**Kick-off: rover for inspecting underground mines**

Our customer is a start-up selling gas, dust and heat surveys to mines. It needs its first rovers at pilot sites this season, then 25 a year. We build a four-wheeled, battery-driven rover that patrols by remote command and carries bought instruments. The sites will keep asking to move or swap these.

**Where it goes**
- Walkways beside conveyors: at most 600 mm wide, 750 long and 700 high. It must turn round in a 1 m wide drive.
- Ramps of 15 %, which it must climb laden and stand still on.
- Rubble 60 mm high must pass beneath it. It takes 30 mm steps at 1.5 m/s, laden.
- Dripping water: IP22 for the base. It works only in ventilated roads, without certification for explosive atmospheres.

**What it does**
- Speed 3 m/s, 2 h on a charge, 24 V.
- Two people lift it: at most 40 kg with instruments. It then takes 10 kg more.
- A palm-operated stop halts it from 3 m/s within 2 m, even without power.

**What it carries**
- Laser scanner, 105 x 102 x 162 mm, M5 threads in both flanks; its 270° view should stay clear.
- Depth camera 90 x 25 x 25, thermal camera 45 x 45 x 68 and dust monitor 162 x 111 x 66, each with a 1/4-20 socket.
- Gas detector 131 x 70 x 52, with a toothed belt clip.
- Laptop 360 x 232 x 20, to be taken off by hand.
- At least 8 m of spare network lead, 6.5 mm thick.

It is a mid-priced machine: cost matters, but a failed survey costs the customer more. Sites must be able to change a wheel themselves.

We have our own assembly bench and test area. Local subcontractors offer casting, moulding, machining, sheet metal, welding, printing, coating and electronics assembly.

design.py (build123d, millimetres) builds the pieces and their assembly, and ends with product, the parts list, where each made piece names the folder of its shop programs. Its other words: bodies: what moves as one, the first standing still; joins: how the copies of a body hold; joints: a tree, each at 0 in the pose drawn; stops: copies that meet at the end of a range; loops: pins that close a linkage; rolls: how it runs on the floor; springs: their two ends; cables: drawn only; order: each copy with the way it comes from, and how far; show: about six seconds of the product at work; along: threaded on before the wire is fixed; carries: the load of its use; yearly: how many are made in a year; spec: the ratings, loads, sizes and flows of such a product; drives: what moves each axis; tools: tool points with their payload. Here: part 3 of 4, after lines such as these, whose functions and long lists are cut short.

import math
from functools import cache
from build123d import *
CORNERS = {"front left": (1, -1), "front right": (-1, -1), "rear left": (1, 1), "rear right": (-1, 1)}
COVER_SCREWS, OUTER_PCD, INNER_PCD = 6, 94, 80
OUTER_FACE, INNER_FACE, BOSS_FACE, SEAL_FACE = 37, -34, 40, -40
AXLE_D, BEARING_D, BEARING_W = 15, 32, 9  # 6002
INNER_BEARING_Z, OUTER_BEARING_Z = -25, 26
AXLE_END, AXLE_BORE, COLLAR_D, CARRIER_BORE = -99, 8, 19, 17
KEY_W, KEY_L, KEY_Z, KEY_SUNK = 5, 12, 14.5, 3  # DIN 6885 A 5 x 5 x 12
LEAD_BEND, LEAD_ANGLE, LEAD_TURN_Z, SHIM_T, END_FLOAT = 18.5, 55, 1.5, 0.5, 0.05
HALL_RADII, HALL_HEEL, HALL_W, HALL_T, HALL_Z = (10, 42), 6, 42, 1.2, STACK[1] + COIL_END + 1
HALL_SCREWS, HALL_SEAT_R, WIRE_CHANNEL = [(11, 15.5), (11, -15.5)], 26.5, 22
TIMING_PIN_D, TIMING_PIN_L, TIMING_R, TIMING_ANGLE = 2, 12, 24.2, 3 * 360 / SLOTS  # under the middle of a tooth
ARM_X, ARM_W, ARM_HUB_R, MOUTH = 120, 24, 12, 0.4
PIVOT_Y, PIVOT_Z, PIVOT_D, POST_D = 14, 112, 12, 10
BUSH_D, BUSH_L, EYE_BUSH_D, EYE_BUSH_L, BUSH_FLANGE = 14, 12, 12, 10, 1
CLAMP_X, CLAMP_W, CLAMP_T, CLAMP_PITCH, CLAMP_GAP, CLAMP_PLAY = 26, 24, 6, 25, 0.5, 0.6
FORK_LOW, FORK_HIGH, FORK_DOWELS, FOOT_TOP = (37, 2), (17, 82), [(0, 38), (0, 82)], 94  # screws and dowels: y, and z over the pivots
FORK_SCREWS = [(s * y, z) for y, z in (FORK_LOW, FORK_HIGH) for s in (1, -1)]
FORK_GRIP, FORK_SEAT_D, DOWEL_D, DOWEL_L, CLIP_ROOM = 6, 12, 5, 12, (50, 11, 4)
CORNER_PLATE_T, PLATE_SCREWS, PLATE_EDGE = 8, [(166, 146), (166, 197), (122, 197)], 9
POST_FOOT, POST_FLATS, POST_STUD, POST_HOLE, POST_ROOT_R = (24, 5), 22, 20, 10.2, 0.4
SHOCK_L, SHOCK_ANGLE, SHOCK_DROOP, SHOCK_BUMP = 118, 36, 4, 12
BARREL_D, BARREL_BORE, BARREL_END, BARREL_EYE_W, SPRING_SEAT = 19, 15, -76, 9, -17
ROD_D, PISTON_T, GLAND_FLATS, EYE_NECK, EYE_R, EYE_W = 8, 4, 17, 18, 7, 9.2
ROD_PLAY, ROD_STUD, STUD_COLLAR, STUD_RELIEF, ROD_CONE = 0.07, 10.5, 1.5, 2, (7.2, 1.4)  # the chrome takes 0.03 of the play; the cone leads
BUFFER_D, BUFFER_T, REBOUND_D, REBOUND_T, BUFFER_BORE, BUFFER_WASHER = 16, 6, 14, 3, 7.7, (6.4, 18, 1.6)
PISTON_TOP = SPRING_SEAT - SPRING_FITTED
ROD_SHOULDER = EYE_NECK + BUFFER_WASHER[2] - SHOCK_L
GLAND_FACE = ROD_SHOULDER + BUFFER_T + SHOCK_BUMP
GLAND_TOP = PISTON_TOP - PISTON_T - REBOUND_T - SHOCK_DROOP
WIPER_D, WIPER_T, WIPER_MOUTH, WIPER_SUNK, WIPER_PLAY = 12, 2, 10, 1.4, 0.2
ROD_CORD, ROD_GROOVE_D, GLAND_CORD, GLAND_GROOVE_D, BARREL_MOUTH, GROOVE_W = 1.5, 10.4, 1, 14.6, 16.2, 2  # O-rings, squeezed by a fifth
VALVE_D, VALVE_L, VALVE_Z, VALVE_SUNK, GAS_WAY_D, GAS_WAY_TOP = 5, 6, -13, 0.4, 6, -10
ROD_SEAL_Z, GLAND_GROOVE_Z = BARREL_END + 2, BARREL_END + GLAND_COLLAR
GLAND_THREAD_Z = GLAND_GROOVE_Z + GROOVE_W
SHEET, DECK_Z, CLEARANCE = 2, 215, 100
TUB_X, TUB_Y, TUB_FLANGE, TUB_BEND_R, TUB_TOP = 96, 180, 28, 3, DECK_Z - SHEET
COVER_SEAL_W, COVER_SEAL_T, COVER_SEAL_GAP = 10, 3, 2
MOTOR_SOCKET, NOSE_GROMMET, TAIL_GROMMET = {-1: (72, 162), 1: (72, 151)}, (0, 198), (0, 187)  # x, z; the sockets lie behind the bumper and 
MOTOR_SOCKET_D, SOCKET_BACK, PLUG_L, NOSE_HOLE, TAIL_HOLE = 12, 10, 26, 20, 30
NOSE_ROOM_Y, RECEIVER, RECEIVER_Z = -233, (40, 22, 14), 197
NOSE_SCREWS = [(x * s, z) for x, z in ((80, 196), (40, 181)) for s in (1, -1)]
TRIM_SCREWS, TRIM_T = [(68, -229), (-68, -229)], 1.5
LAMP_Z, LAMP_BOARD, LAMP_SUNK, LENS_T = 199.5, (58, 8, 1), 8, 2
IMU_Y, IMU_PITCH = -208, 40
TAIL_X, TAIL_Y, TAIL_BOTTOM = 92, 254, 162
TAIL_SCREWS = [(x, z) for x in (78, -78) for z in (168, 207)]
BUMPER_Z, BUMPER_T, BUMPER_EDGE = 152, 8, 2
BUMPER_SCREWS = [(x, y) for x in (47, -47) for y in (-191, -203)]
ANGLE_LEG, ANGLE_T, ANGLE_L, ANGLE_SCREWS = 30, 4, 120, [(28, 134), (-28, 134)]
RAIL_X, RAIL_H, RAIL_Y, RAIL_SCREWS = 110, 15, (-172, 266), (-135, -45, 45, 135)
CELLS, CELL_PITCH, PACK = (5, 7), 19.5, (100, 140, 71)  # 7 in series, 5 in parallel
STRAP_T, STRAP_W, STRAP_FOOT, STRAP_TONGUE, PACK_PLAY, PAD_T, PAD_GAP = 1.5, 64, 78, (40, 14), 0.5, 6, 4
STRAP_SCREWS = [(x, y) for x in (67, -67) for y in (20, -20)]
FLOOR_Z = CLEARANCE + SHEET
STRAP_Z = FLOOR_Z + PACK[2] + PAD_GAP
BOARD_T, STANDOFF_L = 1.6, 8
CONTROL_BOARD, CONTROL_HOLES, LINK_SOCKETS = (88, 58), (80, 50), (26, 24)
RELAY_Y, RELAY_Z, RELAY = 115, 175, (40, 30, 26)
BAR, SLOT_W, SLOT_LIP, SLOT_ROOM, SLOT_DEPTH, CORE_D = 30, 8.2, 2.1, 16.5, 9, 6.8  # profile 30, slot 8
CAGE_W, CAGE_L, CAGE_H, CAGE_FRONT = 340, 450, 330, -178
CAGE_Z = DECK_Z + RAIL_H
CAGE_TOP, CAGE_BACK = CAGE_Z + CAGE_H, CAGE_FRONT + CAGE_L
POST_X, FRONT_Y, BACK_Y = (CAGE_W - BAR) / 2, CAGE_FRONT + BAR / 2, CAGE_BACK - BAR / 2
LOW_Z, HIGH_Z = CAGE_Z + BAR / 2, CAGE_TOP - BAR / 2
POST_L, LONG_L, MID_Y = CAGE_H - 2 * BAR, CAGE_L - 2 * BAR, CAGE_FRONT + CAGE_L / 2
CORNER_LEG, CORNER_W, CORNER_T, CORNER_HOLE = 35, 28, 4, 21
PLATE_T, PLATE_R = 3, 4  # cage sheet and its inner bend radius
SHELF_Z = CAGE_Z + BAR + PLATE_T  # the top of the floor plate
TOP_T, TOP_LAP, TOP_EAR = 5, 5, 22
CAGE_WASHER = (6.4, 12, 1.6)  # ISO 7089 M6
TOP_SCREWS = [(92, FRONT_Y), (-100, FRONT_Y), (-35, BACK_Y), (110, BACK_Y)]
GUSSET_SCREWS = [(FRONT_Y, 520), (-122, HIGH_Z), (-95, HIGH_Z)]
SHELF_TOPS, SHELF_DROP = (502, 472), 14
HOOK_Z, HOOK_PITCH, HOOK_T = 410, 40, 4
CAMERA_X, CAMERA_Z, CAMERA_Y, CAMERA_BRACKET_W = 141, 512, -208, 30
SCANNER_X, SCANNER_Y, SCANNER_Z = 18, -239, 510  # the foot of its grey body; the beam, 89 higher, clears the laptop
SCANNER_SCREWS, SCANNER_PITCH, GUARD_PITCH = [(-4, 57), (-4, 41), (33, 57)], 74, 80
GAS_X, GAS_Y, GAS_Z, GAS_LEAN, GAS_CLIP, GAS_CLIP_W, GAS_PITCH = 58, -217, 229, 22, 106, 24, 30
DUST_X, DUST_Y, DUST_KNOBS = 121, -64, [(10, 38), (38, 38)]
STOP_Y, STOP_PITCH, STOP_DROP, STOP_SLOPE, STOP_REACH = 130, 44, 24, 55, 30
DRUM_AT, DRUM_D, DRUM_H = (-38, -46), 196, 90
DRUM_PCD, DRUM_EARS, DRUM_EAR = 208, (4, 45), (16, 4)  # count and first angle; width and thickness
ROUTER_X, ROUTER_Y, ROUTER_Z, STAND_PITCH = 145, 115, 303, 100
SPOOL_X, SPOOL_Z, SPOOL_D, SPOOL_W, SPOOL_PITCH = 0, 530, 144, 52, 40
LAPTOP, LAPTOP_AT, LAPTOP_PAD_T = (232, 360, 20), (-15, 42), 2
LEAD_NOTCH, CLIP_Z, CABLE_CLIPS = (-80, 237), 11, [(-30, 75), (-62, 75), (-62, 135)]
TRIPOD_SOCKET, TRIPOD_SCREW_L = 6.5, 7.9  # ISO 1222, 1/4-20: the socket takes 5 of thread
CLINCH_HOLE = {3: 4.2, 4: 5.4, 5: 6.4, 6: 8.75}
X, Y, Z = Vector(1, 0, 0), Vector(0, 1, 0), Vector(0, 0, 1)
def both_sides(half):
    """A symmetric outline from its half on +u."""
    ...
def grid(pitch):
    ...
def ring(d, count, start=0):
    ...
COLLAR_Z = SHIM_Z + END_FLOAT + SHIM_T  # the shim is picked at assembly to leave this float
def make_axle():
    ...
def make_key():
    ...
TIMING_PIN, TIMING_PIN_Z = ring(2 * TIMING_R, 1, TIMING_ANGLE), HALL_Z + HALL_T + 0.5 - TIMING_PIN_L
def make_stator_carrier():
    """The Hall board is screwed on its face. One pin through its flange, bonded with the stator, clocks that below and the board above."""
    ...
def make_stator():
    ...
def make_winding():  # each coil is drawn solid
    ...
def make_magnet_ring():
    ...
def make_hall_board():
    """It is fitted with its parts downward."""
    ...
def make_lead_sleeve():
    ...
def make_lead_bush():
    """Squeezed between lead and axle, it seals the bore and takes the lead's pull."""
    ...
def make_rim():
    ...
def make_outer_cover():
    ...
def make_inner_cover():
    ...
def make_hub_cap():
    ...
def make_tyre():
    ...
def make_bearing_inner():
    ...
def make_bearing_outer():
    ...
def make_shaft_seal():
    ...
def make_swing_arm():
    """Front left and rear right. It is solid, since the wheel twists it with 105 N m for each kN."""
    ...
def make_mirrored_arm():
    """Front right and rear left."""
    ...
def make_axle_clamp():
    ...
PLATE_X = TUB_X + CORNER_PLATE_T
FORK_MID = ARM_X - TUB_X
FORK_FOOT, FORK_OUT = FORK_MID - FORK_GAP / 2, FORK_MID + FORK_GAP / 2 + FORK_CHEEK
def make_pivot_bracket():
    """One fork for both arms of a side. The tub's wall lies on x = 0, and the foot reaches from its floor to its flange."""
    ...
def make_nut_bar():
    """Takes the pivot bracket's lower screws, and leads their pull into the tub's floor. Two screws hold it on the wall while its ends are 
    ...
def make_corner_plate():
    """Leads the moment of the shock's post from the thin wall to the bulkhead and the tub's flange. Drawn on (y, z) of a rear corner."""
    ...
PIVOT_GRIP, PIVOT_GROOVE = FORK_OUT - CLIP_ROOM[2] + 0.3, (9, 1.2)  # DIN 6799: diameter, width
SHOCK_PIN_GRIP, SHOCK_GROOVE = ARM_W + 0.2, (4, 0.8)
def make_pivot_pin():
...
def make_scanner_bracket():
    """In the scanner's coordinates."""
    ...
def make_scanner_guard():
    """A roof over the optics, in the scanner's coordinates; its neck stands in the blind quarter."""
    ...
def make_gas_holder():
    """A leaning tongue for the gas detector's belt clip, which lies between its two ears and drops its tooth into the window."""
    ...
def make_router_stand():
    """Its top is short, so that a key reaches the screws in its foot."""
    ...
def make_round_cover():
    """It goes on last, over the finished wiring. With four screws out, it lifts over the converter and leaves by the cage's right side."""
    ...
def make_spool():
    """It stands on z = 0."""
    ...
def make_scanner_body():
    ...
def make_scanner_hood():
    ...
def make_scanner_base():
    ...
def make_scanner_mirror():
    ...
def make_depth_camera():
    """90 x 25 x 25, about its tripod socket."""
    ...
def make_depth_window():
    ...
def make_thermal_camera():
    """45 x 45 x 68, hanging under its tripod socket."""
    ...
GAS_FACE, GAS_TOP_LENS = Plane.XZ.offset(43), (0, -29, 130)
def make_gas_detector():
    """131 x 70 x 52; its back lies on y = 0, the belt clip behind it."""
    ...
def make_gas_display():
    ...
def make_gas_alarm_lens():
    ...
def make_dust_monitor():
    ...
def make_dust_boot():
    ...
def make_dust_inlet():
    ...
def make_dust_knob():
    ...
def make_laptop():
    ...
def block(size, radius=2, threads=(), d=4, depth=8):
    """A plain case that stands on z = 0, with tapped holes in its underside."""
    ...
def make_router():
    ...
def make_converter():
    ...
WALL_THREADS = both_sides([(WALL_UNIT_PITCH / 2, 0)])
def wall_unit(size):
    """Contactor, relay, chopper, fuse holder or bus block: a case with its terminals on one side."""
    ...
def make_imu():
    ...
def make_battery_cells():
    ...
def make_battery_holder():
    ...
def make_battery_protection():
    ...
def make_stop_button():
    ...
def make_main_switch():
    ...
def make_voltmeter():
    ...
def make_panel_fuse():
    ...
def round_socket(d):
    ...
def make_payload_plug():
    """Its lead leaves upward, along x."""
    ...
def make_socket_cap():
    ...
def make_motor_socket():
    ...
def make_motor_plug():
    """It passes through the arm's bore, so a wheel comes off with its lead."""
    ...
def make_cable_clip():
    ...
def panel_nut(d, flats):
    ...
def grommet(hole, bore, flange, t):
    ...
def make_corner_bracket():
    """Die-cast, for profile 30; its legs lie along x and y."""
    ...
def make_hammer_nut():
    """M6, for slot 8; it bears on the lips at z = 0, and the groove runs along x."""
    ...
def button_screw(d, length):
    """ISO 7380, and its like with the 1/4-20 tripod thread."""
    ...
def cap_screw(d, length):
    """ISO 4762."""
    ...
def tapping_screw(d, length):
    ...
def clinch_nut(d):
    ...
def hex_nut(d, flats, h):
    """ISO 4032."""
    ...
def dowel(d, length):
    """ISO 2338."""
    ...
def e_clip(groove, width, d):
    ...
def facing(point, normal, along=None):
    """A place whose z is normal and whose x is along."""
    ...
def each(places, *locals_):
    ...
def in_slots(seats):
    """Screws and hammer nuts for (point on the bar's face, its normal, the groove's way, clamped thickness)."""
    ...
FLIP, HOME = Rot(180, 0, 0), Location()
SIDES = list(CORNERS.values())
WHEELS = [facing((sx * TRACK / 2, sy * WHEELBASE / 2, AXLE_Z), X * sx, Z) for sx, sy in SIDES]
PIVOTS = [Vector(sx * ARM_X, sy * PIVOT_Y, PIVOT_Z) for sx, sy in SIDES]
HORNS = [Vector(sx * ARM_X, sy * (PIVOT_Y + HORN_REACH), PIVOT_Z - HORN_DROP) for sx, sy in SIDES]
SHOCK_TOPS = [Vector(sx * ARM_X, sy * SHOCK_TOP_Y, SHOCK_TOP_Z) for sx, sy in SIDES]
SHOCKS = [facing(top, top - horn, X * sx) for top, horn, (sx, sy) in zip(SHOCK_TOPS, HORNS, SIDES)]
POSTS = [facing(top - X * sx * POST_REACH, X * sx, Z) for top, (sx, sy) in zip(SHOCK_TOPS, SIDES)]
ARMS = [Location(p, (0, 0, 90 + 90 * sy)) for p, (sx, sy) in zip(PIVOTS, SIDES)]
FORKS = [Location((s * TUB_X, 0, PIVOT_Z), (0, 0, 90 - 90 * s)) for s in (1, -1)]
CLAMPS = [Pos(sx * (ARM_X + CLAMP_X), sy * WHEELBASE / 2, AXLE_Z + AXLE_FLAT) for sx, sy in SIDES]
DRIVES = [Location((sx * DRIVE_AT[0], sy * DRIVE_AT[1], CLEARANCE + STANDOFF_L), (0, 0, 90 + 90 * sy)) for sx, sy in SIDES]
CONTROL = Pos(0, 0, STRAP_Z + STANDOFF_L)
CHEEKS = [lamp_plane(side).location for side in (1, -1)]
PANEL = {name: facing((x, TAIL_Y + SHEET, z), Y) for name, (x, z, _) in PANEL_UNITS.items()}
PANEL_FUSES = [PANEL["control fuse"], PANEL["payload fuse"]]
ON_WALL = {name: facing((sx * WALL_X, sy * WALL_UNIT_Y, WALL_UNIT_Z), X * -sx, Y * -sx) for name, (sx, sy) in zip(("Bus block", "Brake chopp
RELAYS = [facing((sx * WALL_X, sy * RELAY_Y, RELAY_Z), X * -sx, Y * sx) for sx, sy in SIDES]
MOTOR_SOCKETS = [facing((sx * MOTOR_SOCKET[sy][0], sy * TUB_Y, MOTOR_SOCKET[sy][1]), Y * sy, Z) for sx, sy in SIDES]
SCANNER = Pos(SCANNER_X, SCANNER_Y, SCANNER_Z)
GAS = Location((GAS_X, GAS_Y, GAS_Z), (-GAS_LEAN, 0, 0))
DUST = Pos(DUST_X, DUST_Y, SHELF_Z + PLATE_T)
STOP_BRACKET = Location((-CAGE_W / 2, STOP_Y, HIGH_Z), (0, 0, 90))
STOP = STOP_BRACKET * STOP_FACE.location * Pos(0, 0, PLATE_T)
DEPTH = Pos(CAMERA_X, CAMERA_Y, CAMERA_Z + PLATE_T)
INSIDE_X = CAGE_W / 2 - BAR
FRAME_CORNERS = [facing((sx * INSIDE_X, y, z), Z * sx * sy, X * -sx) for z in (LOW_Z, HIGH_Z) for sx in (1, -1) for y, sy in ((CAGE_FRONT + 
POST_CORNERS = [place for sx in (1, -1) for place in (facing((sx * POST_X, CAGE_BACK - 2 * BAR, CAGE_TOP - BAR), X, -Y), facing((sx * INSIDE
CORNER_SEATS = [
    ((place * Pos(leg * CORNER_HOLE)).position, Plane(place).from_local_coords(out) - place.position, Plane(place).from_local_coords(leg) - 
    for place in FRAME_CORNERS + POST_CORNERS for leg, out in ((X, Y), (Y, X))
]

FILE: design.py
FITTING_SEATS = {
    "Gusset": [((sx * CAGE_W / 2, y, z), X * sx, Y if z == HIGH_Z else Z, PLATE_T) for sx in (1, -1) for y, z in GUSSET_SCREWS],
    "Shelf": [((CAGE_W / 2, FRONT_Y, z - SHELF_DROP), X, Z, PLATE_T) for z in SHELF_TOPS],
    "Hook": [((sx * INSIDE_X, FRONT_Y, HOOK_Z + s * HOOK_PITCH / 2), X * -sx, Z, HOOK_T) for sx in (1, -1) for s in (1, -1)],
    "Camera bracket": [((sx * CAMERA_X, CAGE_FRONT, HIGH_Z), -Y, X, PLATE_T) for sx in (1, -1)],
    "Scanner bracket": [((SCANNER_X + s * SCANNER_PITCH / 2, CAGE_FRONT, HIGH_Z), -Y, X, PLATE_T) for s in (1, -1)],
    "Guard": [((SCANNER_X + s * GUARD_PITCH / 2, FRONT_Y, CAGE_TOP), Z, X, PLATE_T) for s in (1, -1)],
    "Spool": [((SPOOL_X + s * SPOOL_PITCH / 2, CAGE_BACK, HIGH_Z), Y, X, 3) for s in (1, -1)],
    "Stop": [((-CAGE_W / 2, STOP_Y + s * STOP_PITCH / 2, HIGH_Z), -X, Y, PLATE_T) for s in (1, -1)],
    "Floor": [((*p, CAGE_Z + BAR), Z, Y, PLATE_T) for p in FLOOR_SCREWS],
    "Stand": [((*p, CAGE_Z + BAR), Z, Y, PLATE_T + SHEET) for p in STAND_SCREWS],
    "Holder": [((*p, CAGE_Z + BAR), Z, X, 2 * PLATE_T) for p in GAS_SCREWS],
}
SEATS = {"Corner": CORNER_SEATS, **FITTING_SEATS}
SLOT_SCREWS, SLOT_NUTS = in_slots([seat for seats in SEATS.values() for seat in seats])
CAP_SEATS = ("Gusset", "Shelf", "Camera bracket")  # these take cap screws with captive washers
SEAT_SCREWS = [  # each fills its nut, and clears the groove's floor
    "Fitting screw" if name in CAP_SEATS else "Long slot screw" if seat[-1] > PLATE_T else "Slot screw" for name, seats in SEATS.items() for seat in seats
]
FITTINGS = [place for place, screw in zip(SLOT_SCREWS, SEAT_SCREWS) if screw == "Fitting screw"]
TOP_PLATE_SCREWS, TOP_NUTS = in_slots([((*p, CAGE_TOP), Z, X, TOP_T + CAGE_WASHER[2]) for p in TOP_SCREWS])
CAGE_BOLT_PLACES, RAIL_SLOT_NUTS = in_slots([((*p, CAGE_Z), Z, Y, BAR + PLATE_T) for p in CAGE_BOLTS])

# Spare lengths of lead and hose are coiled and strapped: centre, radius.
NET_COIL, HOSE_COIL, USB_COIL = ((-93, -197, 364), 76), ((150, -197, 355), 50), ((22, -154, 328), 34)


def on_coil(coil, angle):
    (x, y, z), r = coil
    c, s = math.cos(math.radians(angle)), math.sin(math.radians(angle))
    return facing((x + r * c, y, z + r * s), (-s, 0, c), Y)


AT = {
    "Tub": [HOME], "Front bulkhead": [HOME], "Rear bulkhead": [Rot(0, 0, 180)], "Top cover": [Pos(0, 0, TUB_TOP)], "Nose": [HOME], "Tail": [HOME],
    "Nose trim": [Pos(0, 0, DECK_Z)], "Lamp board": each(CHEEKS, Pos(0, 0, -LAMP_SUNK)),
    "Lamp lens": [CHEEKS[0] * Pos(0, 0, -LENS_T / 2), CHEEKS[1] * Pos(0, 0, -LENS_T / 2) * Rot(0, 180, 0)],
    "Rear panel": [facing((0, TAIL_Y, 0), Y, -X)], "Bumper": [Pos(0, 0, BUMPER_Z)], "Bumper angle": [Pos(0, -TUB_Y, BUMPER_Z) * FLIP],
    "Payload rail": [Pos(s * RAIL_X, 0, DECK_Z) for s in (1, -1)],
    "Battery strap": [HOME], "Battery pad": [Pos(0, 0, STRAP_Z - PAD_T)], "Battery holder": [Pos(0, 0, FLOOR_Z)], "Battery cells": [Pos(0, 0, FLOOR_Z)],
    "Battery protection": [facing((0, PACK[1] / 2, FLOOR_Z + 33), Y)],
    "Drive board": DRIVES, "Control board": [CONTROL], "IMU": [Pos(0, IMU_Y + 4, IMU_SEAT)],
    **{name: [place] for name, place in ON_WALL.items()}, "Brake relay": RELAYS, "Receiver": [facing((0, NOSE_ROOM_Y, RECEIVER_Z), Y)],
    "Stop button": [STOP], "Main switch": [PANEL["switch"]], "Voltmeter": [PANEL["meter"]], "Control fuse": PANEL_FUSES[:1], "Payload fuse": PANEL_FUSES[1:],
    "Socket": [PANEL["payload"]], "Payload plug": [PANEL["payload"] * Rot(0, 0, -90)], "Charge socket": [PANEL["charge"]], "Socket cap": [PANEL["charge"]],
    "Panel nut M22": [*each([PANEL["switch"], PANEL["meter"]], Pos(0, 0, -SHEET)), STOP * Pos(0, 0, -PLATE_T)],
    "Panel nut M20": [PANEL["charge"] * Pos(0, 0, -SHEET)], "Panel nut M16": [PANEL["payload"] * Pos(0, 0, -SHEET)],
    "Motor socket": MOTOR_SOCKETS, "Motor plug": MOTOR_SOCKETS, "Panel nut M12": each(MOTOR_SOCKETS + PANEL_FUSES, Pos(0, 0, -SHEET) * Rot(0, 0, 30)),
    "Nose grommet": [facing((0, -TUB_Y, NOSE_GROMMET[1]), -Y)], "Tail grommet": [facing((0, TUB_Y, TAIL_GROMMET[1]), Y)],
    "Flange nut": [facing((*p, TUB_TOP - SHEET), -Z) for p in RAIL_NUTS], "Strap nut": [Pos(*p, FLOOR_Z + STRAP_T) for p in STRAP_SCREWS],
    "Cover seal": [Pos(0, s * COVER_SEAL_Y, TUB_TOP - COVER_SEAL_T) for s in (-1, 1)],
    "Angle nut": [facing((x, SHEET - TUB_Y, z), Y) for x, z in ANGLE_SCREWS],
    "Floor standoff": [Pos(*p, CLEARANCE) for p in DRIVE_STANDOFFS], "Strap standoff": [Pos(*p, STRAP_Z) for p in grid(CONTROL_HOLES)],
    "Drive screw": [Pos(*p, CLEARANCE + STANDOFF_L + BOARD_T) for p in DRIVE_STANDOFFS], "Control screw": [CONTROL * Pos(*p, BOARD_T) for p in grid(CONTROL_HOLES)],
    "Strap screw": [facing((*p, CLEARANCE), -Z) for p in STRAP_SCREWS],
    "Wall screw": each([*ON_WALL.values(), *RELAYS], *[Pos(*p, -SHEET) * FLIP for p in WALL_THREADS]),
    "Angle screw": [facing((x, -TUB_Y - ANGLE_T, z), -Y) for x, z in ANGLE_SCREWS], "Bumper screw": [facing((*p, BUMPER_Z - ANGLE_T), -Z) for p in BUMPER_SCREWS],
    "Nose screw": [facing((x, SHEET - TUB_Y, z), Y) for x, z in NOSE_SCREWS], "Trim screw": [Pos(*p, DECK_Z + TRIM_T) for p in TRIM_SCREWS],
    "IMU screw": [Pos(s * IMU_PITCH / 2, IMU_Y + 4, IMU_SEAT + 2) for s in (1, -1)],
    "Tail screw": [facing((x, TUB_Y - SHEET, z), -Y) for x, z in TAIL_SCREWS], "Panel screw": [facing((x, TAIL_Y + SHEET, z), Y) for x, z in TAIL_SCREWS],
    "Rail screw": [Pos(*p, CAGE_Z - SLOT_DEPTH) for p in RAIL_NUTS],
    # suspension
    "Corner plate": [facing((sx * (TUB_X + CORNER_PLATE_T / 2), 0, 0), X * sy, Y * sy) for sx, sy in SIDES],
    "Plate nut": [facing((sx * WALL_X, sy * y, z), X * -sx) for sx, sy in SIDES for y, z in PLATE_SCREWS],
    "Plate screw": [facing((sx * PLATE_X, sy * y, z), X * sx) for sx, sy in SIDES for y, z in PLATE_SCREWS],
    "Pivot bracket": FORKS, "Swing arm": [ARMS[0], ARMS[3]], "Mirrored arm": [ARMS[1], ARMS[2]],
    "Pivot screw": each(FORKS, *[facing((FORK_GRIP, *p), X) for p in FORK_SCREWS]), "Pivot nut": each(FORKS, *[facing((-SHEET, *p), -X) for p in both_sides([FORK_HIGH])]),
    "Nut bar": each(FORKS, facing((-SHEET, 0, FORK_LOW[1]), -X)),
    "Bracket dowel": each(FORKS, *[facing((-SHEET - 1, *p), X) for p in FORK_DOWELS]),
    "Pivot pin": [facing(p + X * sx * (FORK_OUT - FORK_MID), X * sx) for p, (sx, sy) in zip(PIVOTS, SIDES)],
    "Pivot clip": [facing(p + X * sx * (FORK_OUT - FORK_MID - PIVOT_GRIP - 0.05), X * -sx, Z) for p, (sx, sy) in zip(PIVOTS, SIDES)],
    "Arm bush": [facing(p + X * s * ARM_W / 2, X * s) for p in PIVOTS for s in (1, -1)],
    "Axle clamp": CLAMPS, "Clamp screw": each(CLAMPS, *[Pos(0, s * CLAMP_PITCH / 2, CLAMP_T) for s in (1, -1)]),
    "Shock barrel": SHOCKS, "Shock gland": SHOCKS, "Shock rod": SHOCKS, "Shock spring": each(SHOCKS, Pos(0, 0, PISTON_TOP)),
    "Shock eye": each(SHOCKS, Pos(0, 0, -SHOCK_L)), "Buffer washer": each(SHOCKS, Pos(0, 0, EYE_NECK - SHOCK_L)),
    "Bump buffer": each(SHOCKS, Pos(0, 0, ROD_SHOULDER)), "Rebound buffer": each(SHOCKS, Pos(0, 0, GLAND_TOP + SHOCK_DROOP)),
    "Rod seal": each(SHOCKS, Pos(0, 0, ROD_SEAL_Z)), "Gland seal": each(SHOCKS, Pos(0, 0, GLAND_GROOVE_Z + GROOVE_W / 2)), "Rod wiper": each(SHOCKS, Pos(0, 0, GLAND_FACE + WIPER_SUNK)),
    "Charging valve": each(SHOCKS, facing((0, VALVE_SUNK - BARREL_D / 2, VALVE_Z), -Y)), "Shock bush": each(SHOCKS, facing((-BARREL_EYE_W / 2, 0, 0), -X)),
    "Shock post": POSTS, "Post nut": each(POSTS, Pos(0, 0, -CORNER_PLATE_T - SHEET) * FLIP),
    "Post washer": each(POSTS, Pos(0, 0, POST_END)), "Post screw": each(POSTS, Pos(0, 0, POST_END + POST_WASHER[2])),
    "Shock pin": [facing(p + X * sx * ARM_W / 2, X * sx) for p, (sx, sy) in zip(HORNS, SIDES)],
    "Shock clip": [facing(p + X * sx * (ARM_W / 2 - SHOCK_PIN_GRIP - 0.05), X * -sx, -Z) for p, (sx, sy) in zip(HORNS, SIDES)],
    # wheels
    **{name: WHEELS for name in ("Axle", "Stator carrier", "Stator", "Winding", "Magnet ring", "Rim", "Outer cover", "Inner cover", "Hub cap", "Tyre")},
    "Key": each(WHEELS, Pos(CARRIER_BORE / 2 - KEY_SUNK, 0, KEY_Z)), "Hall board": each(WHEELS, Pos(0, 0, HALL_Z + HALL_T) * FLIP),
    "Hall screw": each(WHEELS, *[Pos(*p, HALL_Z + HALL_T) for p in HALL_SCREWS]), "Timing pin": each(WHEELS, Pos(*TIMING_PIN[0], TIMING_PIN_Z)),
    "Lead sleeve": WHEELS, "Lead bush": each(WHEELS, Pos(0, 0, AXLE_END)), "Shim": each(WHEELS, Pos(0, 0, COLLAR_Z - SHIM_T)),
    "Bearing inner ring": each(WHEELS, Pos(0, 0, INNER_BEARING_Z), Pos(0, 0, OUTER_BEARING_Z)),
    "Bearing outer ring": each(WHEELS, Pos(0, 0, INNER_BEARING_Z), Pos(0, 0, OUTER_BEARING_Z)), "Shaft seal": each(WHEELS, Pos(0, 0, SEAL_FACE)),
    "Outer screw": each(WHEELS, *[Pos(*p, OUTER_FACE) for p in ring(OUTER_PCD, COVER_SCREWS)]),
    "Inner screw": each(WHEELS, *[Pos(*p, INNER_FACE) * FLIP for p in ring(INNER_PCD, COVER_SCREWS)]),
    # cage
    "Cross rail": [facing((0, y, z), X, Y * s) for z, s in ((LOW_Z, -1), (HIGH_Z, 1)) for y in (FRONT_Y, BACK_Y)],
    "Long rail": [facing((s * POST_X, MID_Y, z), Y) for z in (LOW_Z, HIGH_Z) for s in (1, -1)],
    "Front post": [Pos(s * POST_X, FRONT_Y, CAGE_Z + CAGE_H / 2) for s in (1, -1)], "Rear post": [Pos(s * POST_X, CAGE_BACK - BAR, CAGE_Z + CAGE_H / 2) for s in (1, -1)],
    "Post bolt": [facing((s * POST_X, y, z + way * (BAR / 2 - SLOT_DEPTH)), Z * way) for z, way in ((LOW_Z, -1), (HIGH_Z, 1)) for s in (1, -1) for y in (FRONT_Y, BACK_Y)],
    "Corner bracket": FRAME_CORNERS + POST_CORNERS, "Hammer nut": SLOT_NUTS + TOP_NUTS + RAIL_SLOT_NUTS,
    **{name: [place for place, screw in zip(SLOT_SCREWS, SEAT_SCREWS) if screw == name] for name in ("Slot screw", "Long slot screw")},
    "Fitting washer": FITTINGS, "Fitting screw": each(FITTINGS, Pos(0, 0, CAGE_WASHER[2])),
    "Top screw": TOP_PLATE_SCREWS, "Top washer": [Pos(*p, CAGE_TOP + TOP_T) for p in TOP_SCREWS], "Cage bolt": CAGE_BOLT_PLACES,
    "Floor plate": [Pos(0, 0, CAGE_Z + BAR)], "Top plate": [Pos(0, 0, CAGE_TOP)],
    "Gusset": [facing((x, 0, 0), X) for x in (CAGE_W / 2, -CAGE_W / 2 - PLATE_T)], "Shelf": [Pos(CAGE_W / 2, FRONT_Y, z - SHELF_DROP) for z in SHELF_TOPS],
    "Cable hook": [facing((s * (INSIDE_X - HOOK_T / 2), FRONT_Y, HOOK_Z), X) for s in (1, -1)],
    "Camera bracket": [Pos(s * CAMERA_X, CAGE_FRONT, HIGH_Z) for s in (1, -1)], "Gas holder": [Pos(GAS_X, 0, 0)], "Router stand": [Pos(0, ROUTER_Y, 0)],
    "Round cover": [Pos(*DRUM_AT, SHELF_Z)], "Spool": [facing((SPOOL_X, CAGE_BACK, SPOOL_Z), Y, -X)],
    "Stop bracket": [STOP_BRACKET], "Dust tray": [Pos(DUST_X, DUST_Y, SHELF_Z)],
    "Tray nut": [facing((*p, CAGE_Z + BAR), -Z) for p in TRAY_NUTS], "Tray screw": [Pos(*p, SHELF_Z + PLATE_T) for p in TRAY_NUTS],
    # instruments
    **{name: [SCANNER] for name in ("Scanner bracket", "Scanner guard", "Scanner body", "Scanner hood", "Scanner base", "Scanner mirror")},
    "Scanner screw": [SCANNER * facing((s * CHEEK_X, y, z), X * s) for s in (1, -1) for y, z in SCANNER_SCREWS],
    "Depth camera": [DEPTH], "Depth window": [DEPTH], "Thermal camera": [Pos(-CAMERA_X, CAMERA_Y, CAMERA_Z)],
    "Tripod screw": [facing((CAMERA_X, CAMERA_Y, CAMERA_Z), -Z), Pos(-CAMERA_X, CAMERA_Y, CAMERA_Z + PLATE_T), DUST * facing((0, 0, -PLATE_T), -Z)],
    "Gas detector": [GAS], "Gas display": [GAS], "Gas alarm lens": each([GAS], Pos(33.5, -29, 102), Pos(-33.5, -29, 102), Location(GAS_TOP_LENS, (0, 90, 0))),
    "Dust monitor": [DUST], "Dust boot": [DUST], "Dust inlet": [DUST * Pos(26, 22, 62)], "Dust knob": [DUST * facing((51, y, z), X) for y, z in DUST_KNOBS],
    "Laptop": [Pos(*LAPTOP_AT, CAGE_TOP + TOP_T + LAPTOP_PAD_T)], "Laptop pad": [Pos(LAPTOP_AT[0] + x, LAPTOP_AT[1] + y, CAGE_TOP + TOP_T) for x, y in grid((170, 280))],
    "Router": [Pos(ROUTER_X, ROUTER_Y, ROUTER_Z)], "Converter": [Pos(*DRUM_AT, SHELF_Z)], "CAN adapter": [Pos(DRUM_AT[0], DRUM_AT[1] - 58, SHELF_Z)], "USB hub": [Pos(70, 62, SHELF_Z)],
    "Cable clip": [Pos(*p, SHELF_Z) for p in CABLE_CLIPS],
    "Converter screw": [facing((*p, CAGE_Z + BAR), -Z) for p in CONVERTER_SCREWS],
    "Round cover nut": [facing((*p, CAGE_Z + BAR), -Z) for p in DRUM_SCREWS], "Round cover screw": [Pos(*p, SHELF_Z + DRUM_EAR[1]) for p in DRUM_SCREWS],
    "Orange strap": [on_coil(NET_COIL, 228)], "Green strap": [on_coil(NET_COIL, 206)], "White strap": [on_coil(HOSE_COIL, 0)], "Teal strap": [on_coil(USB_COIL, 118)],
}


def placed(name, piece):
    return [place * piece for place in AT[name]]


if __name__ == "__main__":
    assembly = Compound(children=[
        *placed("Tub", make_tub()),  # Tub
        *placed("Front bulkhead", make_front_bulkhead()),  # Front bulkhead
        *placed("Rear bulkhead", make_rear_bulkhead()),  # Rear bulkhead
        *placed("Top cover", make_top_cover()),  # Top cover
        *placed("Cover seal", make_cover_seal()),  # Cover seal
        *placed("Nose", make_nose()),  # Nose
        *placed("Nose trim", make_nose_trim()),  # Nose trim
        *placed("Lamp board", make_lamp_board()),  # Lamp board
        *placed("Lamp lens", make_lamp_lens()),  # Lamp lens
        *placed("Tail", make_tail()),  # Tail
        *placed("Rear panel", make_rear_panel()),  # Rear panel
        *placed("Bumper", make_bumper()),  # Bumper
        *placed("Bumper angle", make_bumper_angle()),  # Bumper angle
        *placed("Payload rail", make_payload_rail()),  # Payload rail
        *placed("Battery strap", make_battery_strap()),  # Battery strap
        *placed("Battery pad", make_battery_pad()),  # Battery pad
        *placed("Battery holder", make_battery_holder()),  # Battery holder
        *placed("Battery cells", make_battery_cells()),  # Battery cells
        *placed("Battery protection", make_battery_protection()),  # Battery protection
        *placed("Drive board", make_drive_board()),  # Drive board
        *placed("Control board", make_control_board()),  # Control board
        *placed("IMU", make_imu()),  # IMU
        *placed("Bus block", wall_unit((46, 28, 26))),  # Bus block
        *placed("Contactor", wall_unit((38, 34, 32))),  # Contactor
        *placed("Fuse holder", wall_unit((42, 20, 22))),  # Fuse holder
        *placed("Brake chopper", wall_unit((46, 56, 24))),  # Brake chopper
        *placed("Brake relay", wall_unit(RELAY)),  # Brake relay
        *placed("Control fuse", make_panel_fuse()),  # Control fuse
        *placed("Payload fuse", make_panel_fuse()),  # Payload fuse
        *placed("Receiver", block(RECEIVER)),  # Receiver
        *placed("Stop button", make_stop_button()),  # Stop button
        *placed("Main switch", make_main_switch()),  # Main switch
        *placed("Voltmeter", make_voltmeter()),  # Voltmeter
        *placed("Socket", round_socket(16)),  # Socket
        *placed("Charge socket", round_socket(20)),  # Charge socket
        *placed("Payload plug", make_payload_plug()),  # Payload plug
        *placed("Socket cap", make_socket_cap()),  # Socket cap
        *placed("Panel nut M22", panel_nut(22, 26)),  # Panel nut M22
        *placed("Panel nut M20", panel_nut(20, 23)),  # Panel nut M20
        *placed("Panel nut M16", panel_nut(16, 18)),  # Panel nut M16
        *placed("Motor socket", make_motor_socket()),  # Motor socket
        *placed("Motor plug", make_motor_plug()),  # Motor plug
        *placed("Panel nut M12", panel_nut(MOTOR_SOCKET_D, 14)),  # Panel nut M12
        *placed("Nose grommet", grommet(NOSE_HOLE, 15, 25, 2)),  # Nose grommet
        *placed("Tail grommet", grommet(TAIL_HOLE, 24, 37, 2.2)),  # Tail grommet
        *placed("Flange nut", clinch_nut(4)),  # Flange nut
        *placed("Strap nut", clinch_nut(4)),  # Strap nut
        *placed("Angle nut", clinch_nut(5)),  # Angle nut
        *placed("Floor standoff", washer(3, CLINCH_HOLE[3], STANDOFF_L)),  # Floor standoff
        *placed("Strap standoff", washer(3, CLINCH_HOLE[3], STANDOFF_L)),  # Strap standoff
        *placed("Drive screw", button_screw(3, 6)),  # Drive screw
        *placed("Control screw", button_screw(3, 6)),  # Control screw
        *placed("Strap screw", button_screw(4, 6)),  # Strap screw
        *placed("Wall screw", button_screw(4, 8)),  # Wall screw
        *placed("Angle screw", button_screw(5, 10)),  # Angle screw
        *placed("Bumper screw", cap_screw(5, 12)),  # Bumper screw
        *placed("Nose screw", tapping_screw(4.2, 13)),  # Nose screw
        *placed("Trim screw", tapping_screw(2.9, 9.5)),  # Trim screw
        *placed("IMU screw", tapping_screw(2.9, 9.5)),  # IMU screw
        *placed("Tail screw", tapping_screw(2.9, 9.5)),  # Tail screw
        *placed("Panel screw", tapping_screw(2.9, 9.5)),  # Panel screw
        *placed("Rail screw", cap_screw(4, 12)),  # Rail screw
        *placed("Corner plate", make_corner_plate()),  # Corner plate
        *placed("Plate nut", clinch_nut(6)),  # Plate nut
        *placed("Plate screw", button_screw(6, 16)),  # Plate screw
        *placed("Pivot bracket", make_pivot_bracket()),  # Pivot bracket
        *placed("Pivot screw", button_screw(6, 16)),  # Pivot screw
        *placed("Pivot nut", clinch_nut(6)),  # Pivot nut
        *placed("Nut bar", make_nut_bar()),  # Nut bar
        *placed("Bracket dowel", dowel(DOWEL_D, DOWEL_L)),  # Bracket dowel
        *placed("Pivot pin", make_pivot_pin()),  # Pivot pin
        *placed("Pivot clip", e_clip(*PIVOT_GROOVE, 18.5)),  # Pivot clip
        *placed("Swing arm", make_swing_arm()),  # Swing arm
        *placed("Mirrored arm", make_mirrored_arm()),  # Mirrored arm
        *placed("Arm bush", plain_bush(PIVOT_D, BUSH_D, BUSH_L, 20)),  # Arm bush
        *placed("Axle clamp", make_axle_clamp()),  # Axle clamp
        *placed("Clamp screw", cap_screw(6, 20)),  # Clamp screw
        *placed("Shock barrel", make_shock_barrel()),  # Shock barrel
        *placed("Shock gland", make_shock_gland()),  # Shock gland
        *placed("Shock rod", make_shock_rod()),  # Shock rod
        *placed("Shock spring", make_shock_spring()),  # Shock spring
        *placed("Shock eye", make_shock_eye()),  # Shock eye
        *placed("Bump buffer", make_bump_buffer()),  # Bump buffer
        *placed("Buffer washer", washer(*BUFFER_WASHER)),  # Buffer washer
        *placed("Rebound buffer", make_rebound_buffer()),  # Rebound buffer
        *placed("Charging valve", make_charging_valve()),  # Charging valve
        *placed("Rod seal", o_ring(ROD_D, ROD_CORD)),  # Rod seal
        *placed("Gland seal", o_ring(14.5, GLAND_CORD)),  # Gland seal
        *placed("Rod wiper", make_rod_wiper()),  # Rod wiper
        *placed("Shock bush", plain_bush(POST_D, EYE_BUSH_D, EYE_BUSH_L, 18)),  # Shock bush
        *placed("Shock post", make_shock_post()),  # Shock post
        *placed("Post nut", hex_nut(POST_D, 16, 8.4)),  # Post nut
        *placed("Post washer", washer(*POST_WASHER)),  # Post washer
        *placed("Post screw", button_screw(5, 8)),  # Post screw
        *placed("Shock pin", make_shock_pin()),  # Shock pin
        *placed("Shock clip", e_clip(*SHOCK_GROOVE, 9)),  # Shock clip
        *placed("Axle", make_axle()),  # Axle
        *placed("Key", make_key()),  # Key
        *placed("Stator carrier", make_stator_carrier()),  # Stator carrier
        *placed("Stator", make_stator()),  # Stator
        *placed("Winding", make_winding()),  # Winding
        *placed("Hall board", make_hall_board()),  # Hall board
        *placed("Hall screw", button_screw(3, 8)),  # Hall screw
        *placed("Timing pin", dowel(TIMING_PIN_D, TIMING_PIN_L)),  # Timing pin

        *placed("Lead sleeve", make_lead_sleeve()),  # Lead sleeve
        *placed("Lead bush", make_lead_bush()),  # Lead bush
        *placed("Shim", washer(AXLE_D, 21, SHIM_T)),  # Shim
        *placed("Magnet ring", make_magnet_ring()),  # Magnet ring
        *placed("Rim", make_rim()),  # Rim
        *placed("Outer cover", make_outer_cover()),  # Outer cover
        *placed("Inner cover", make_inner_cover()),  # Inner cover
        *placed("Hub cap", make_hub_cap()),  # Hub cap
        *placed("Tyre", make_tyre()),  # Tyre
        *placed("Bearing inner ring", make_bearing_inner()),  # Bearing inner ring
        *placed("Bearing outer ring", make_bearing_outer()),  # Bearing outer ring
        *placed("Shaft seal", make_shaft_seal()),  # Shaft seal
        *placed("Outer screw", button_screw(3, 16)),  # Outer screw
        *placed("Inner screw", button_screw(3, 8)),  # Inner screw
        *placed("Cross rail", make_cross_rail()),  # Cross rail
        *placed("Long rail", make_long_rail()),  # Long rail
        *placed("Front post", make_front_post()),  # Front post
        *placed("Rear post", make_rear_post()),  # Rear post
        *placed("Post bolt", cap_screw(8, 40)),  # Post bolt
        *placed("Corner bracket", make_corner_bracket()),  # Corner bracket
        *placed("Slot screw", button_screw(6, 10)),  # Slot screw
        *placed("Long slot screw", button_screw(6, 12)),  # Long slot screw
        *placed("Fitting screw", cap_screw(6, 12)),  # Fitting screw
        *placed("Fitting washer", washer(*CAGE_WASHER)),  # Fitting washer
        *placed("Hammer nut", make_hammer_nut()),  # Hammer nut
        *placed("Top screw", cap_screw(6, 14)),  # Top screw
        *placed("Top washer", washer(*CAGE_WASHER)),  # Top washer
        *placed("Cage bolt", cap_screw(6, 40)),  # Cage bolt
        *placed("Floor plate", make_floor_plate()),  # Floor plate
        *placed("Top plate", make_top_plate()),  # Top plate
        *placed("Gusset", make_gusset()),  # Gusset
        *placed("Shelf", make_shelf()),  # Shelf
        *placed("Cable hook", make_cable_hook()),  # Cable hook
        *placed("Camera bracket", make_camera_bracket()),  # Camera bracket
        *placed("Stop bracket", make_stop_bracket()),  # Stop bracket
        *placed("Gas holder", make_gas_holder()),  # Gas holder
        *placed("Dust tray", make_dust_tray()),  # Dust tray
        *placed("Tray nut", clinch_nut(5)),  # Tray nut
        *placed("Tray screw", button_screw(5, 10)),  # Tray screw
        *placed("Router stand", make_router_stand()),  # Router stand
        *placed("Round cover", make_round_cover()),  # Round cover
        *placed("Spool", make_spool()),  # Spool
        *placed("Scanner bracket", make_scanner_bracket()),  # Scanner bracket
        *placed("Scanner guard", make_scanner_guard()),  # Scanner guard
        *placed("Scanner body", make_scanner_body()),  # Scanner body
        *placed("Scanner mirror", make_scanner_mirror()),  # Scanner mirror
        *placed("Scanner hood", make_scanner_hood()),  # Scanner hood
        *placed("Scanner base", make_scanner_base()),  # Scanner base
        *placed("Scanner screw", button_screw(5, 10)),  # Scanner screw
        *placed("Depth camera", make_depth_camera()),  # Depth camera
        *placed("Depth window", make_depth_window()),  # Depth window
        *placed("Thermal camera", make_thermal_camera()),  # Thermal camera
        *placed("Tripod screw", button_screw(6.35, TRIPOD_SCREW_L)),  # Tripod screw
        *placed("Gas detector", make_gas_detector()),  # Gas detector
        *placed("Gas display", make_gas_display()),  # Gas display
        *placed("Gas alarm lens", make_gas_alarm_lens()),  # Gas alarm lens
        *placed("Dust monitor", make_dust_monitor()),  # Dust monitor
        *placed("Dust boot", make_dust_boot()),  # Dust boot
        *placed("Dust inlet", make_dust_inlet()),  # Dust inlet
        *placed("Dust knob", make_dust_knob()),  # Dust knob
        *placed("Laptop", make_laptop()),  # Laptop
        *placed("Laptop pad", block((25, 50, LAPTOP_PAD_T))),  # Laptop pad
        *placed("Router", make_router()),  # Router
        *placed("Converter", make_converter()),  # Converter
        *placed("CAN adapter", block((60, 28, 16))),  # CAN adapter
        *placed("USB hub", block((80, 32, 22), 4)),  # USB hub
        *placed("Cable clip", make_cable_clip()),  # Cable clip
        *placed("Converter screw", button_screw(4, 10)),  # Converter screw
        *placed("Round cover nut", clinch_nut(4)),  # Round cover nut
        *placed("Round cover screw", button_screw(4, 10)),  # Round cover screw
        *placed("Orange strap", washer(24, 27, 20)),  # Orange strap
        *placed("Green strap", washer(24, 27, 16)),  # Green strap
        *placed("White strap", washer(17, 20, 10)),  # White strap
        *placed("Teal strap", washer(14, 17, 14)),  # Teal strap
    ])


# ================================================================ the product
def copies(name, numbers=None):
    return [f"{name}-{k + 1}" for k in (range(len(AT[name])) if numbers is None else numbers)]


def one(name, k=0):
    return f"{name}-{k + 1}"


def at_corner(k, *names):
    """The copies of these pieces at one corner."""
    return [copy for name in names for n in [len(AT[name]) // len(CORNERS)] for copy in copies(name, range(k * n, (k + 1) * n))]


def arm_at(k):
    return ["Swing arm-1", "Mirrored arm-1", "Mirrored arm-2", "Swing arm-2"][k]


def listed(v):
    return [round(c, 4) + 0 for c in Vector(v)]


def place_of(copy):
    name, _, number = copy.rpartition("-")
    return AT[name][int(number) - 1]


def way_of(copy, way=Z):
    """A direction of the copy's own, in the product."""
    place = place_of(copy)
    return listed((place * Pos(way)).position - place.position)


def put(names, way, travel=60):
    return [{"put": list(names), "from": listed(way), "travel": travel}]


def put_along(names, way=Z, travel=25):
    """Steps for copies that each come in along an axis of their own."""
    ways = {}
    for name in names:
        ways.setdefault(tuple(way_of(name, way)), []).append(name)
    return [{"put": same, "from": list(w), "travel": travel} for w, same in ways.items()]


def group(name, steps, way=None, travel=120):
    return [{"group": name, "steps": steps}] + (put(["@" + name], way, travel) if way else [])


def start(*names):
    return [{"put": list(names)}]


def drop_nuts(numbers):
    """Hammer nuts drop into their groove and turn a quarter."""
    return [{"put": [n], "from": way_of(n), "travel": 12, "turn": {"at": listed(place_of(n).position), "axis": way_of(n), "angle": 90}} for n in copies("Hammer nut", numbers)]


def seat_numbers(name):
    names = list(SEATS)
    first = sum(len(SEATS[n]) for n in names[:names.index(name)])
    return range(first, first + len(SEATS[name]))


def drive_screws(numbers, travel):
    """The screws of these seats, and their washers."""
    screws = [one(SEAT_SCREWS[n], SEAT_SCREWS[:n].count(SEAT_SCREWS[n])) for n in numbers]
    washers = [copy.replace("screw", "washer") for copy in screws if copy.startswith("Fitting")]
    return put_along(washers, travel=travel) + put_along(screws, travel=travel)


def fit(seat, steps, numbers=None, travel=14):
    """Nuts into the grooves, the fitting over them, then its screws."""
    numbers = numbers or seat_numbers(seat)
    return drop_nuts(numbers) + steps + drive_screws(numbers, travel)


def fit_corners(numbers):
    return [step for k in numbers for step in fit("Corner", put_along([one("Corner bracket", k)], (X + Y).normalized(), 20), (2 * k, 2 * k + 1), CORNER_LEG + 10)]


def wheel_steps(k):
    out, up, part = X * SIDES[k][0], Z, lambda name: at_corner(k, name)
    rings = lambda n: [one("Bearing inner ring", 2 * k + n), one("Bearing outer ring", 2 * k + n)]
    return [
        *group(f"stator {k}", start(*part("Stator carrier")) + put(part("Timing pin"), out, 15) + put(at_corner(k, "Stator", "Winding"), -out, 50)),
        *group(f"shaft {k}", [
            *start(*part("Axle")), *put(part("Key"), up, 10), *put([f"@stator {k}"], out, 70), {"put": part("Lead sleeve"), "in_place": "threaded"},
            *put(part("Hall board"), out, 20), *put_along(part("Hall screw")), *put(part("Shim"), -out, 90), *put(part("Lead bush"), -out, 15),
        ]),
        *group(f"inner cover {k}", start(*part("Inner cover")) + put(rings(0), out, 20)),
        *group(f"outer cover {k}", start(*part("Outer cover")) + put(rings(1), -out, 20) + put(part("Hub cap"), out, 20)),
        *group(f"wheel {k}", [
            *start(*part("Rim")), *put(part("Magnet ring"), out, 60), *put(part("Tyre"), out, 90), *put([f"@inner cover {k}"], -out, 40), *put_along(part("Inner screw")),
            *put([f"@shaft {k}"], out, 150), *put([f"@outer cover {k}"], out, 30), *put_along(part("Outer screw")),
            *put(part("Shaft seal"), -out, 90),  # last, over a fitting sleeve that covers the axle's flat
        ]),
    ]


def corner_steps(k):
    (sx, sy), part = SIDES[k], lambda name: at_corner(k, name)
    out, down = X * sx, Vector(way_of(one("Shock barrel", k), -Z))
    swing_in = {"at": listed(SHOCK_TOPS[k]), "axis": [sy, 0, 0], "angle": 12}
    return [
        *group(f"gland {k}", start(*part("Shock gland")) + put(part("Rod seal"), down, 15) + put(part("Rod wiper"), down, 15) + put(part("Gland seal"), -down, 15)),
        *group(f"piston {k}", [  # the gland goes on over the rod's cone; the eye is tightened against the spigot's flats
            *start(*part("Shock rod")), *put(part("Rebound buffer"), down, 60), *put([f"@gland {k}"], down, 55),
            *put(part("Bump buffer"), down, 25), *put(part("Buffer washer"), down, 15), *put(part("Shock eye"), down, 15),
        ]),
        *group(f"shock {k}", [  # the oil goes in after the spring, the gas last
            *start(*part("Shock barrel")), *put(part("Shock bush"), -out, 15), *put_along(part("Charging valve"), travel=12),
            *put(part("Shock spring"), down, 70), *put([f"@piston {k}"], down, 30),
        ]),
        *group(f"arm {k}", start(arm_at(k)) + put_along(part("Arm bush"), travel=15), Y * sy, 120), *put(part("Pivot pin"), out, 55), *put(part("Pivot clip"), -Z, 25),
        {**put([f"@shock {k}"], out, 40)[0], "turn": swing_in},  # onto its post, then down into the arm's clevis
        *put(part("Post washer"), out, 15), *put(part("Post screw"), out, 15), *put(part("Shock pin"), out, 35), *put(part("Shock clip"), Z, 15),
    ]


def hang_wheel(k):
    clamp = {"put": at_corner(k, "Axle clamp"), "path": [[0, 0, 3], [5 * SIDES[k][0], 0, 0], [0, 0, 30]]}
    return [*put([f"@wheel {k}"], X * SIDES[k][0], 50), clamp, *put(at_corner(k, "Clamp screw"), Z, 25), *put_along(at_corner(k, "Motor plug"), travel=12)]


def wall_steps(corners, rubber):
    """What a bulkhead takes once the tub is welded and coated."""
    out = Y * SIDES[corners[0]][1]
    return put([rubber, *copies("Motor socket", corners)], out, 15) + put(copies("Panel nut M12", corners), -out, 15)


FOUR = range(len(CORNERS))
TOP_NUT_NUMBERS = range(len(SLOT_NUTS), len(SLOT_NUTS) + len(TOP_NUTS))
RAIL_NUT_NUMBERS = range(TOP_NUT_NUMBERS.stop, len(AT["Hammer nut"]))
SCANNER_PARTS = [one(n) for n in ("Scanner body", "Scanner mirror", "Scanner hood", "Scanner base")]
GAS_PARTS = ["Gas detector-1", "Gas display-1", *copies("Gas alarm lens")]
DUST_PARTS = ["Dust monitor-1", "Dust boot-1", "Dust inlet-1", *copies("Dust knob")]

order = [
    *start("Tub-1"), *put_along(copies("Flange nut") + copies("Plate nut") + copies("Pivot nut"), travel=8), *put(copies("Floor standoff"), -Z, 12),
    *put_along(copies("Nut bar")),
    *group("front wall", start("Front bulkhead-1") + put_along(copies("Angle nut"), travel=8), -Y, 30), *put(["Rear bulkhead-1"], Y, 30),
    *wall_steps((0, 1), "Nose grommet-1"), *wall_steps((2, 3), "Tail grommet-1"),
    *put(copies("Corner plate", (0, 2)), X, 40), *put(copies("Corner plate", (1, 3)), -X, 40), *put_along(copies("Plate screw")),
    *[step for k, out in enumerate((X, -X)) for step in group(f"bracket {k}", start(one("Pivot bracket", k)) + put(copies("Bracket dowel", (2 * k, 2 * k + 1)), -out, 15), out, 40)],
    *put_along(copies("Pivot screw")),
    *group("nose", [
        *start("Nose-1"), *put_along(copies("Lamp board")), *put(["Lamp lens-1"], way_of("Lamp board-1"), 10), *put(["Lamp lens-2"], way_of("Lamp board-2"), 10),
        *put(["Receiver-1"], Y, 60), *put(["IMU-1"], Y, 50), *put(copies("IMU screw"), Z, 40), *put(["Nose trim-1"], Z, 10), *put(copies("Trim screw"), Z, 15),
    ]),
    *group("panel", [
        *start("Rear panel-1"), *put(["Main switch-1", "Voltmeter-1", "Control fuse-1", "Payload fuse-1", "Socket-1", "Charge socket-1"], Y, 60),
        *put([*copies("Panel nut M22", (0, 1)), "Panel nut M20-1", "Panel nut M16-1", *copies("Panel nut M12", (4, 5))], -Y, 55),
    ]),
    *put(["Tail-1"], Y, 30), *put_along(copies("Tail screw")), *put(["@panel"], Y, 60), *put_along(copies("Panel screw")),
    *put_along(copies("Shock post"), travel=30), *put_along(copies("Post nut"), travel=15),
    *[step for k in FOUR for step in wheel_steps(k) + corner_steps(k) + hang_wheel(k)],
    *group("bumper", start("Bumper-1") + put(["Bumper angle-1"], -Z, 20) + put_along(copies("Bumper screw")), -Y, 110),
    *put_along(copies("Angle screw")), *put(["@nose"], -Y, 90), *put_along(copies("Nose screw")),
    *[{"put": [name], "path": [[0, 0, 8], [0, -16 * SIDES[k][1], 0], [0, 0, 120]]} for k, name in enumerate(copies("Drive board"))], *put(copies("Drive screw"), Z, 10),
    *put([one(name) for name in ON_WALL], Z, 90), *[{"put": [name], "path": [[-8 * SIDES[k][0], 0, 0], [0, 0, 90]]} for k, name in enumerate(copies("Brake relay"))],
    *put_along(copies("Wall screw")),
    *put(["Battery holder-1", "Battery cells-1", "Battery protection-1"], Z, 130),
    *group("strap", [
        *start("Battery strap-1"), *put(copies("Strap nut"), Z, 8), *put(copies("Strap standoff"), -Z, 12), *put(["Battery pad-1"], -Z, 90),
        *put(["Control board-1"], Z, 15), *put(copies("Control screw"), Z, 10),
    ], Z, 130),
    *put_along(copies("Strap screw")), *group("lid", start("Top cover-1") + put(copies("Cover seal"), -Z, 40), Z, 60),
    *put(copies("Payload rail"), Z, 30), *put(copies("Rail screw"), Z, 30), *drop_nuts(RAIL_NUT_NUMBERS),
    *group("cage", [
        *start("Cross rail-1"), *put(copies("Long rail", (0, 1)), Z, 40), *put(["Cross rail-2"], Y, 40), *fit_corners(range(4)),
        *put(copies("Front post") + copies("Rear post"), Z, 40), *put(copies("Post bolt", range(4)), -Z, 50),
        *group("floor", [
            *start("Floor plate-1"), *put(copies("Tray nut") + copies("Round cover nut"), -Z, 8),
            *put(["Converter-1", "CAN adapter-1", "USB hub-1", *copies("Cable clip")], Z, 30), *put(copies("Converter screw"), -Z, 15),
        ]),
        *drop_nuts([n for seat in ("Floor", "Stand", "Holder") for n in seat_numbers(seat)]), *put(["@floor"], Z, 300), *put(["Router stand-1", "Gas holder-1"], Z, 30),
        *drive_screws([n for seat in ("Floor", "Stand", "Holder") for n in seat_numbers(seat)], CAGE_H),
    ], Z, 60),
    *put(copies("Cage bolt"), Z, 50), *put(["Router-1"], Z, 30), *put(GAS_PARTS, way_of("Gas detector-1"), 70),
    *group("roof", [*start("Cross rail-3"), *put(copies("Long rail", (2, 3)), Z, 40), *put(["Cross rail-4"], Y, 40), *fit_corners(range(4, 8))], Z, 60),
    *put(copies("Post bolt", range(4, 8)), Z, 50), *fit_corners(range(8, 12)),
    *fit("Gusset", put(["Gusset-1"], X, 20) + put(["Gusset-2"], -X, 20)), *fit("Shelf", put(copies("Shelf"), X, 60)),
    *fit("Hook", put(["Cable hook-1"], -X, 20) + put(["Cable hook-2"], X, 20)), *fit("Camera bracket", put(copies("Camera bracket"), -Y, 30)),
    *fit("Stop", put(["Stop bracket-1"], -X, 30)), *put_along(["Stop button-1"], travel=60), *put_along(["Panel nut M22-3"], -Z, 50),
    *fit("Spool", put(["Spool-1"], Y, 30)), *fit("Scanner bracket", put(["Scanner bracket-1"], -Y, 30)),
    *put(SCANNER_PARTS, -Y, 90), *put_along(copies("Scanner screw")), *fit("Guard", put(["Scanner guard-1"], Z, 30)),
    *put(["Depth camera-1", "Depth window-1"], -Y, 50), *put(["Thermal camera-1"], -Y, 60), *put_along(copies("Tripod screw", (0, 1)), travel=12),
    *drop_nuts(TOP_NUT_NUMBERS), *put(["Top plate-1"], Z, 30), *put(copies("Top washer"), Z, 10), *put(copies("Top screw"), Z, 20),
    *put(copies("Laptop pad"), Z, 10), *put(["Laptop-1"], Z, 30), *put(["Payload plug-1", "Socket cap-1"], Y, 20),
    *group("dust unit", start("Dust tray-1") + put(DUST_PARTS, Z, 30) + put(["Tripod screw-3"], -Z, 15)),
    {"put": ["@dust unit"], "path": [[0, 0, 5], [140, 0, 0]]}, {"put": copies("Tray screw"), "path": [[0, 0, 90], [160, 0, 0]]},
    {"put": ["Round cover-1"], "path": [[0, 0, 40], [-260, 0, 0]]},  # once all leads are on the converter
    *[{"put": [name], "path": [[0, 0, 110], [-260, 0, 0]]} for name in copies("Round cover screw")],
    {"put": ["Orange strap-1", "Green strap-1", "White strap-1", "Teal strap-1"], "in_place": "wound"},
]


def made(material, finish, *names, **more):
    return {name: {"folder": name.lower().replace(" ", "_"), "material": material, "finish": finish, **more} for name in names}


def standard(size, *names, finish="stainless steel"):
    return {name: {"bought": size, "finish": finish} for name in names}


def unit(name, sold_as, material, finish, grams, **more):
    return {name: {"bought": sold_as, "material": material, "finish": finish, "grams": grams, **more}}


def thread(male, d, pitch, a, b):
    return {"male": male, "d": d, "pitch": pitch, "from": list(a), "to": list(b)}


def tapped(points, d=4, pitch=0.7, depth=8):
    return [thread(False, d, pitch, (*p, 0), (*p, depth)) for p in points]


ALU, BENT_ALU, PROFILE = "aluminium 6061-T6", "aluminium 5052-H32", "aluminium 6063-T6"
STEEL, MILD_STEEL, ALLOY_STEEL, BRONZE, NYLON = "structural steel S355", "mild steel S235", "alloy steel 42CrMo4", "phosphor bronze", "PA12"
BLACK, ANODISED_BLACK, ANODISED_RED = "#17171a paint", "#17171a anodised aluminium", "#c0243a anodised aluminium"
TRIPOD = (6.35, 1.27)
MOTOR = "frameless outer-rotor motor 88 x 34, 24 V 150 W, 27 slots, 30 poles, 4.4 N m at 8.3 A, 9 N m at 17 A, class H"
SCANNER_UNIT = "2D laser scanner with mirror motor, 270 deg, 20 m, 11 to 30 V, 8 W, Ethernet"
BATTERY = "lithium-ion pack 24 V 15 Ah, 7S5P 18650, 75 A peak, with protection board, keyed plug, charge fuse and thermistor"
GAS_UNIT, DUST_UNIT = "four-gas detector with pump, data port, toothed belt clip and its own cell", "light-scattering dust monitor with its own cell"
DEPTH_UNIT = "stereo depth camera 87 x 58 deg, USB 5 V 3 W"
STRAP = ("hook-and-loop cable strap", "fabric")
PANEL_THREAD = lambda d, pitch: [thread(True, d, pitch, (0, 0, -12), (0, 0, 0))]

pieces = {
    **made(STEEL, BLACK, "Tub", "Front bulkhead", "Rear bulkhead", "Nut bar", "Axle clamp"), **made(MILD_STEEL, "zinc steel", "Battery strap", "Shelf"),
    **made(BENT_ALU, "#eeeeea paint", "Top cover"), **made(BENT_ALU, ANODISED_RED, "Nose trim"), **made(BENT_ALU, "#2b2b2f paint", "Scanner bracket", "Scanner guard"),
    **made(BENT_ALU, BLACK, "Rear panel", "Gas holder", "Router stand"), **made(BENT_ALU, ANODISED_BLACK, "Floor plate", "Gusset", "Dust tray"),
    **made(BENT_ALU, "aluminium", "Camera bracket"), **made(BENT_ALU, "#f2c500 paint", "Stop bracket"),
    **made(NYLON, "#2a2b33 plastic", "Nose", "Tail"), **made(NYLON, "#6c6c74 plastic", "Round cover"), **made(NYLON, "#77788f plastic", "Spool"),
    **made("resin", "#dfe3f7 plastic", "Lamp lens"), **made("acrylic", "#5b5b70 plastic", "Top plate"),
    **made("foam", "dark grey foam", "Battery pad", "Cover seal"), **made("rubber NBR", "black rubber", "Bump buffer", "Rebound buffer"),
    **made("FR4", "green plastic", "Lamp board", "Drive board", "Control board", "Hall board"),
    **made(PROFILE, ANODISED_BLACK, "Bumper angle", "Payload rail", "Cross rail", "Long rail", "Front post", "Rear post"),
    **made(ALU, ANODISED_BLACK, "Corner plate", "Pivot bracket", "Swing arm", "Mirrored arm", "Hub cap"), **made(ALU, "#24252c paint", "Bumper"),
    **made(ALU, ANODISED_RED, "Rim", "Outer cover"), **made(ALU, "aluminium", "Stator carrier", "Inner cover", "Cable hook"), **made(ALLOY_STEEL, "zinc steel", "Axle"),
    **made(ALLOY_STEEL, "nickel", "Pivot pin", "Shock pin"), **made("spring steel", "blackened steel", "Shock spring"),
    **made(ALLOY_STEEL, "zinc steel", "Shock post", threads=[
        thread(True, POST_D, 1.5, (0, 0, -POST_STUD), (0, 0, -POST_STUD_PLAIN)), thread(False, 5, 0.8, (0, 0, POST_END), (0, 0, POST_END - POST_TAP_DEPTH)),
    ]),
    **made(ALU, ANODISED_RED, "Shock barrel", threads=[thread(False, GLAND_THREAD, 1, (0, 0, GLAND_THREAD_Z), (0, 0, BARREL_END + GLAND_THREAD_DEPTH))]),
    **made(BRONZE, "#c0243a paint", "Shock gland", threads=[thread(True, GLAND_THREAD, 1, (0, 0, GLAND_THREAD_Z), (0, 0, GLAND_TOP))]),
    **made(ALLOY_STEEL, "chrome", "Shock rod", threads=[thread(True, 6, 1, (0, 0, ROD_SHOULDER - ROD_STUD), (0, 0, STUD_NECK[0]))]),
    **made(BRONZE, "nickel", "Shock eye", threads=[thread(False, 6, 1, (0, 0, EYE_NECK), (0, 0, EYE_NECK - EYE_THREAD_DEPTH))]),
    **standard("CLINCH M4", "Flange nut", "Strap nut", "Round cover nut"), **standard("CLINCH M5", "Angle nut", "Tray nut"), **standard("CLINCH M6", "Pivot nut", "Plate nut"),
    **standard("STANDOFF M3x8", "Floor standoff", "Strap standoff"), **standard("ISO2338 2x12", "Timing pin"), **standard("ISO2338 5x12", "Bracket dowel"),
    **standard("ORING 8x1.5", "Rod seal", finish="black rubber"), **standard("ORING 14.5x1", "Gland seal", finish="black rubber"),
    **standard("ISO7380 M3x6", "Drive screw", "Control screw"), **standard("ISO7380 M3x8", "Inner screw", "Hall screw"), **standard("ISO7380 M3x16", "Outer screw"),
    **standard("ISO7380 M4x6", "Strap screw"), **standard("ISO7380 M4x8", "Wall screw"), **standard("ISO7380 M4x10", "Converter screw", "Round cover screw"),
    **standard("ISO7380 M5x8", "Post screw"), **standard("ISO7380 M5x10", "Angle screw", "Scanner screw", "Tray screw"),
    **standard("ISO7380 M6x10", "Slot screw"), **standard("ISO7380 M6x12", "Long slot screw"), **standard("ISO7380 M6x16", "Plate screw", "Pivot screw"),
    **standard("ISO4762 M4x12", "Rail screw"), **standard("ISO4762 M5x12", "Bumper screw"), **standard("ISO4032 M10", "Post nut", finish="zinc steel"),
    **standard("ISO4762 M6x12", "Fitting screw"), **standard("ISO4762 M6x14", "Top screw"),
    **standard("ISO4762 M6x20", "Clamp screw"), **standard("ISO4762 M6x40", "Cage bolt"), **standard("ISO4762 M8x40", "Post bolt"), **standard("ISO7089 M6", "Top washer", "Fitting washer"),
    **standard("TAPPING 2.9x9.5", "Trim screw", "IMU screw", "Tail screw", "Panel screw"), **standard("TAPPING 4.2x13", "Nose screw"),
    **standard("DIN6799 9", "Pivot clip"), **standard("DIN6799 4", "Shock clip"), **standard("BEARING 6002", "Bearing inner ring", "Bearing outer ring"),
    **unit("Post washer", "large washer ISO 7093 M5", "stainless steel", "stainless steel", 1.4), **unit("Buffer washer", "large washer ISO 7093 M6", "stainless steel", "stainless steel", 2.8),
    **unit("Charging valve", "nitrogen charging plug M5 for shock absorbers, with self-sealing pellet and thread sealant", "brass", "nickel", 0.7, threads=[thread(True, VALVE_D, 0.8, (0, 0, -VALVE_L), (0, 0, 0))]),
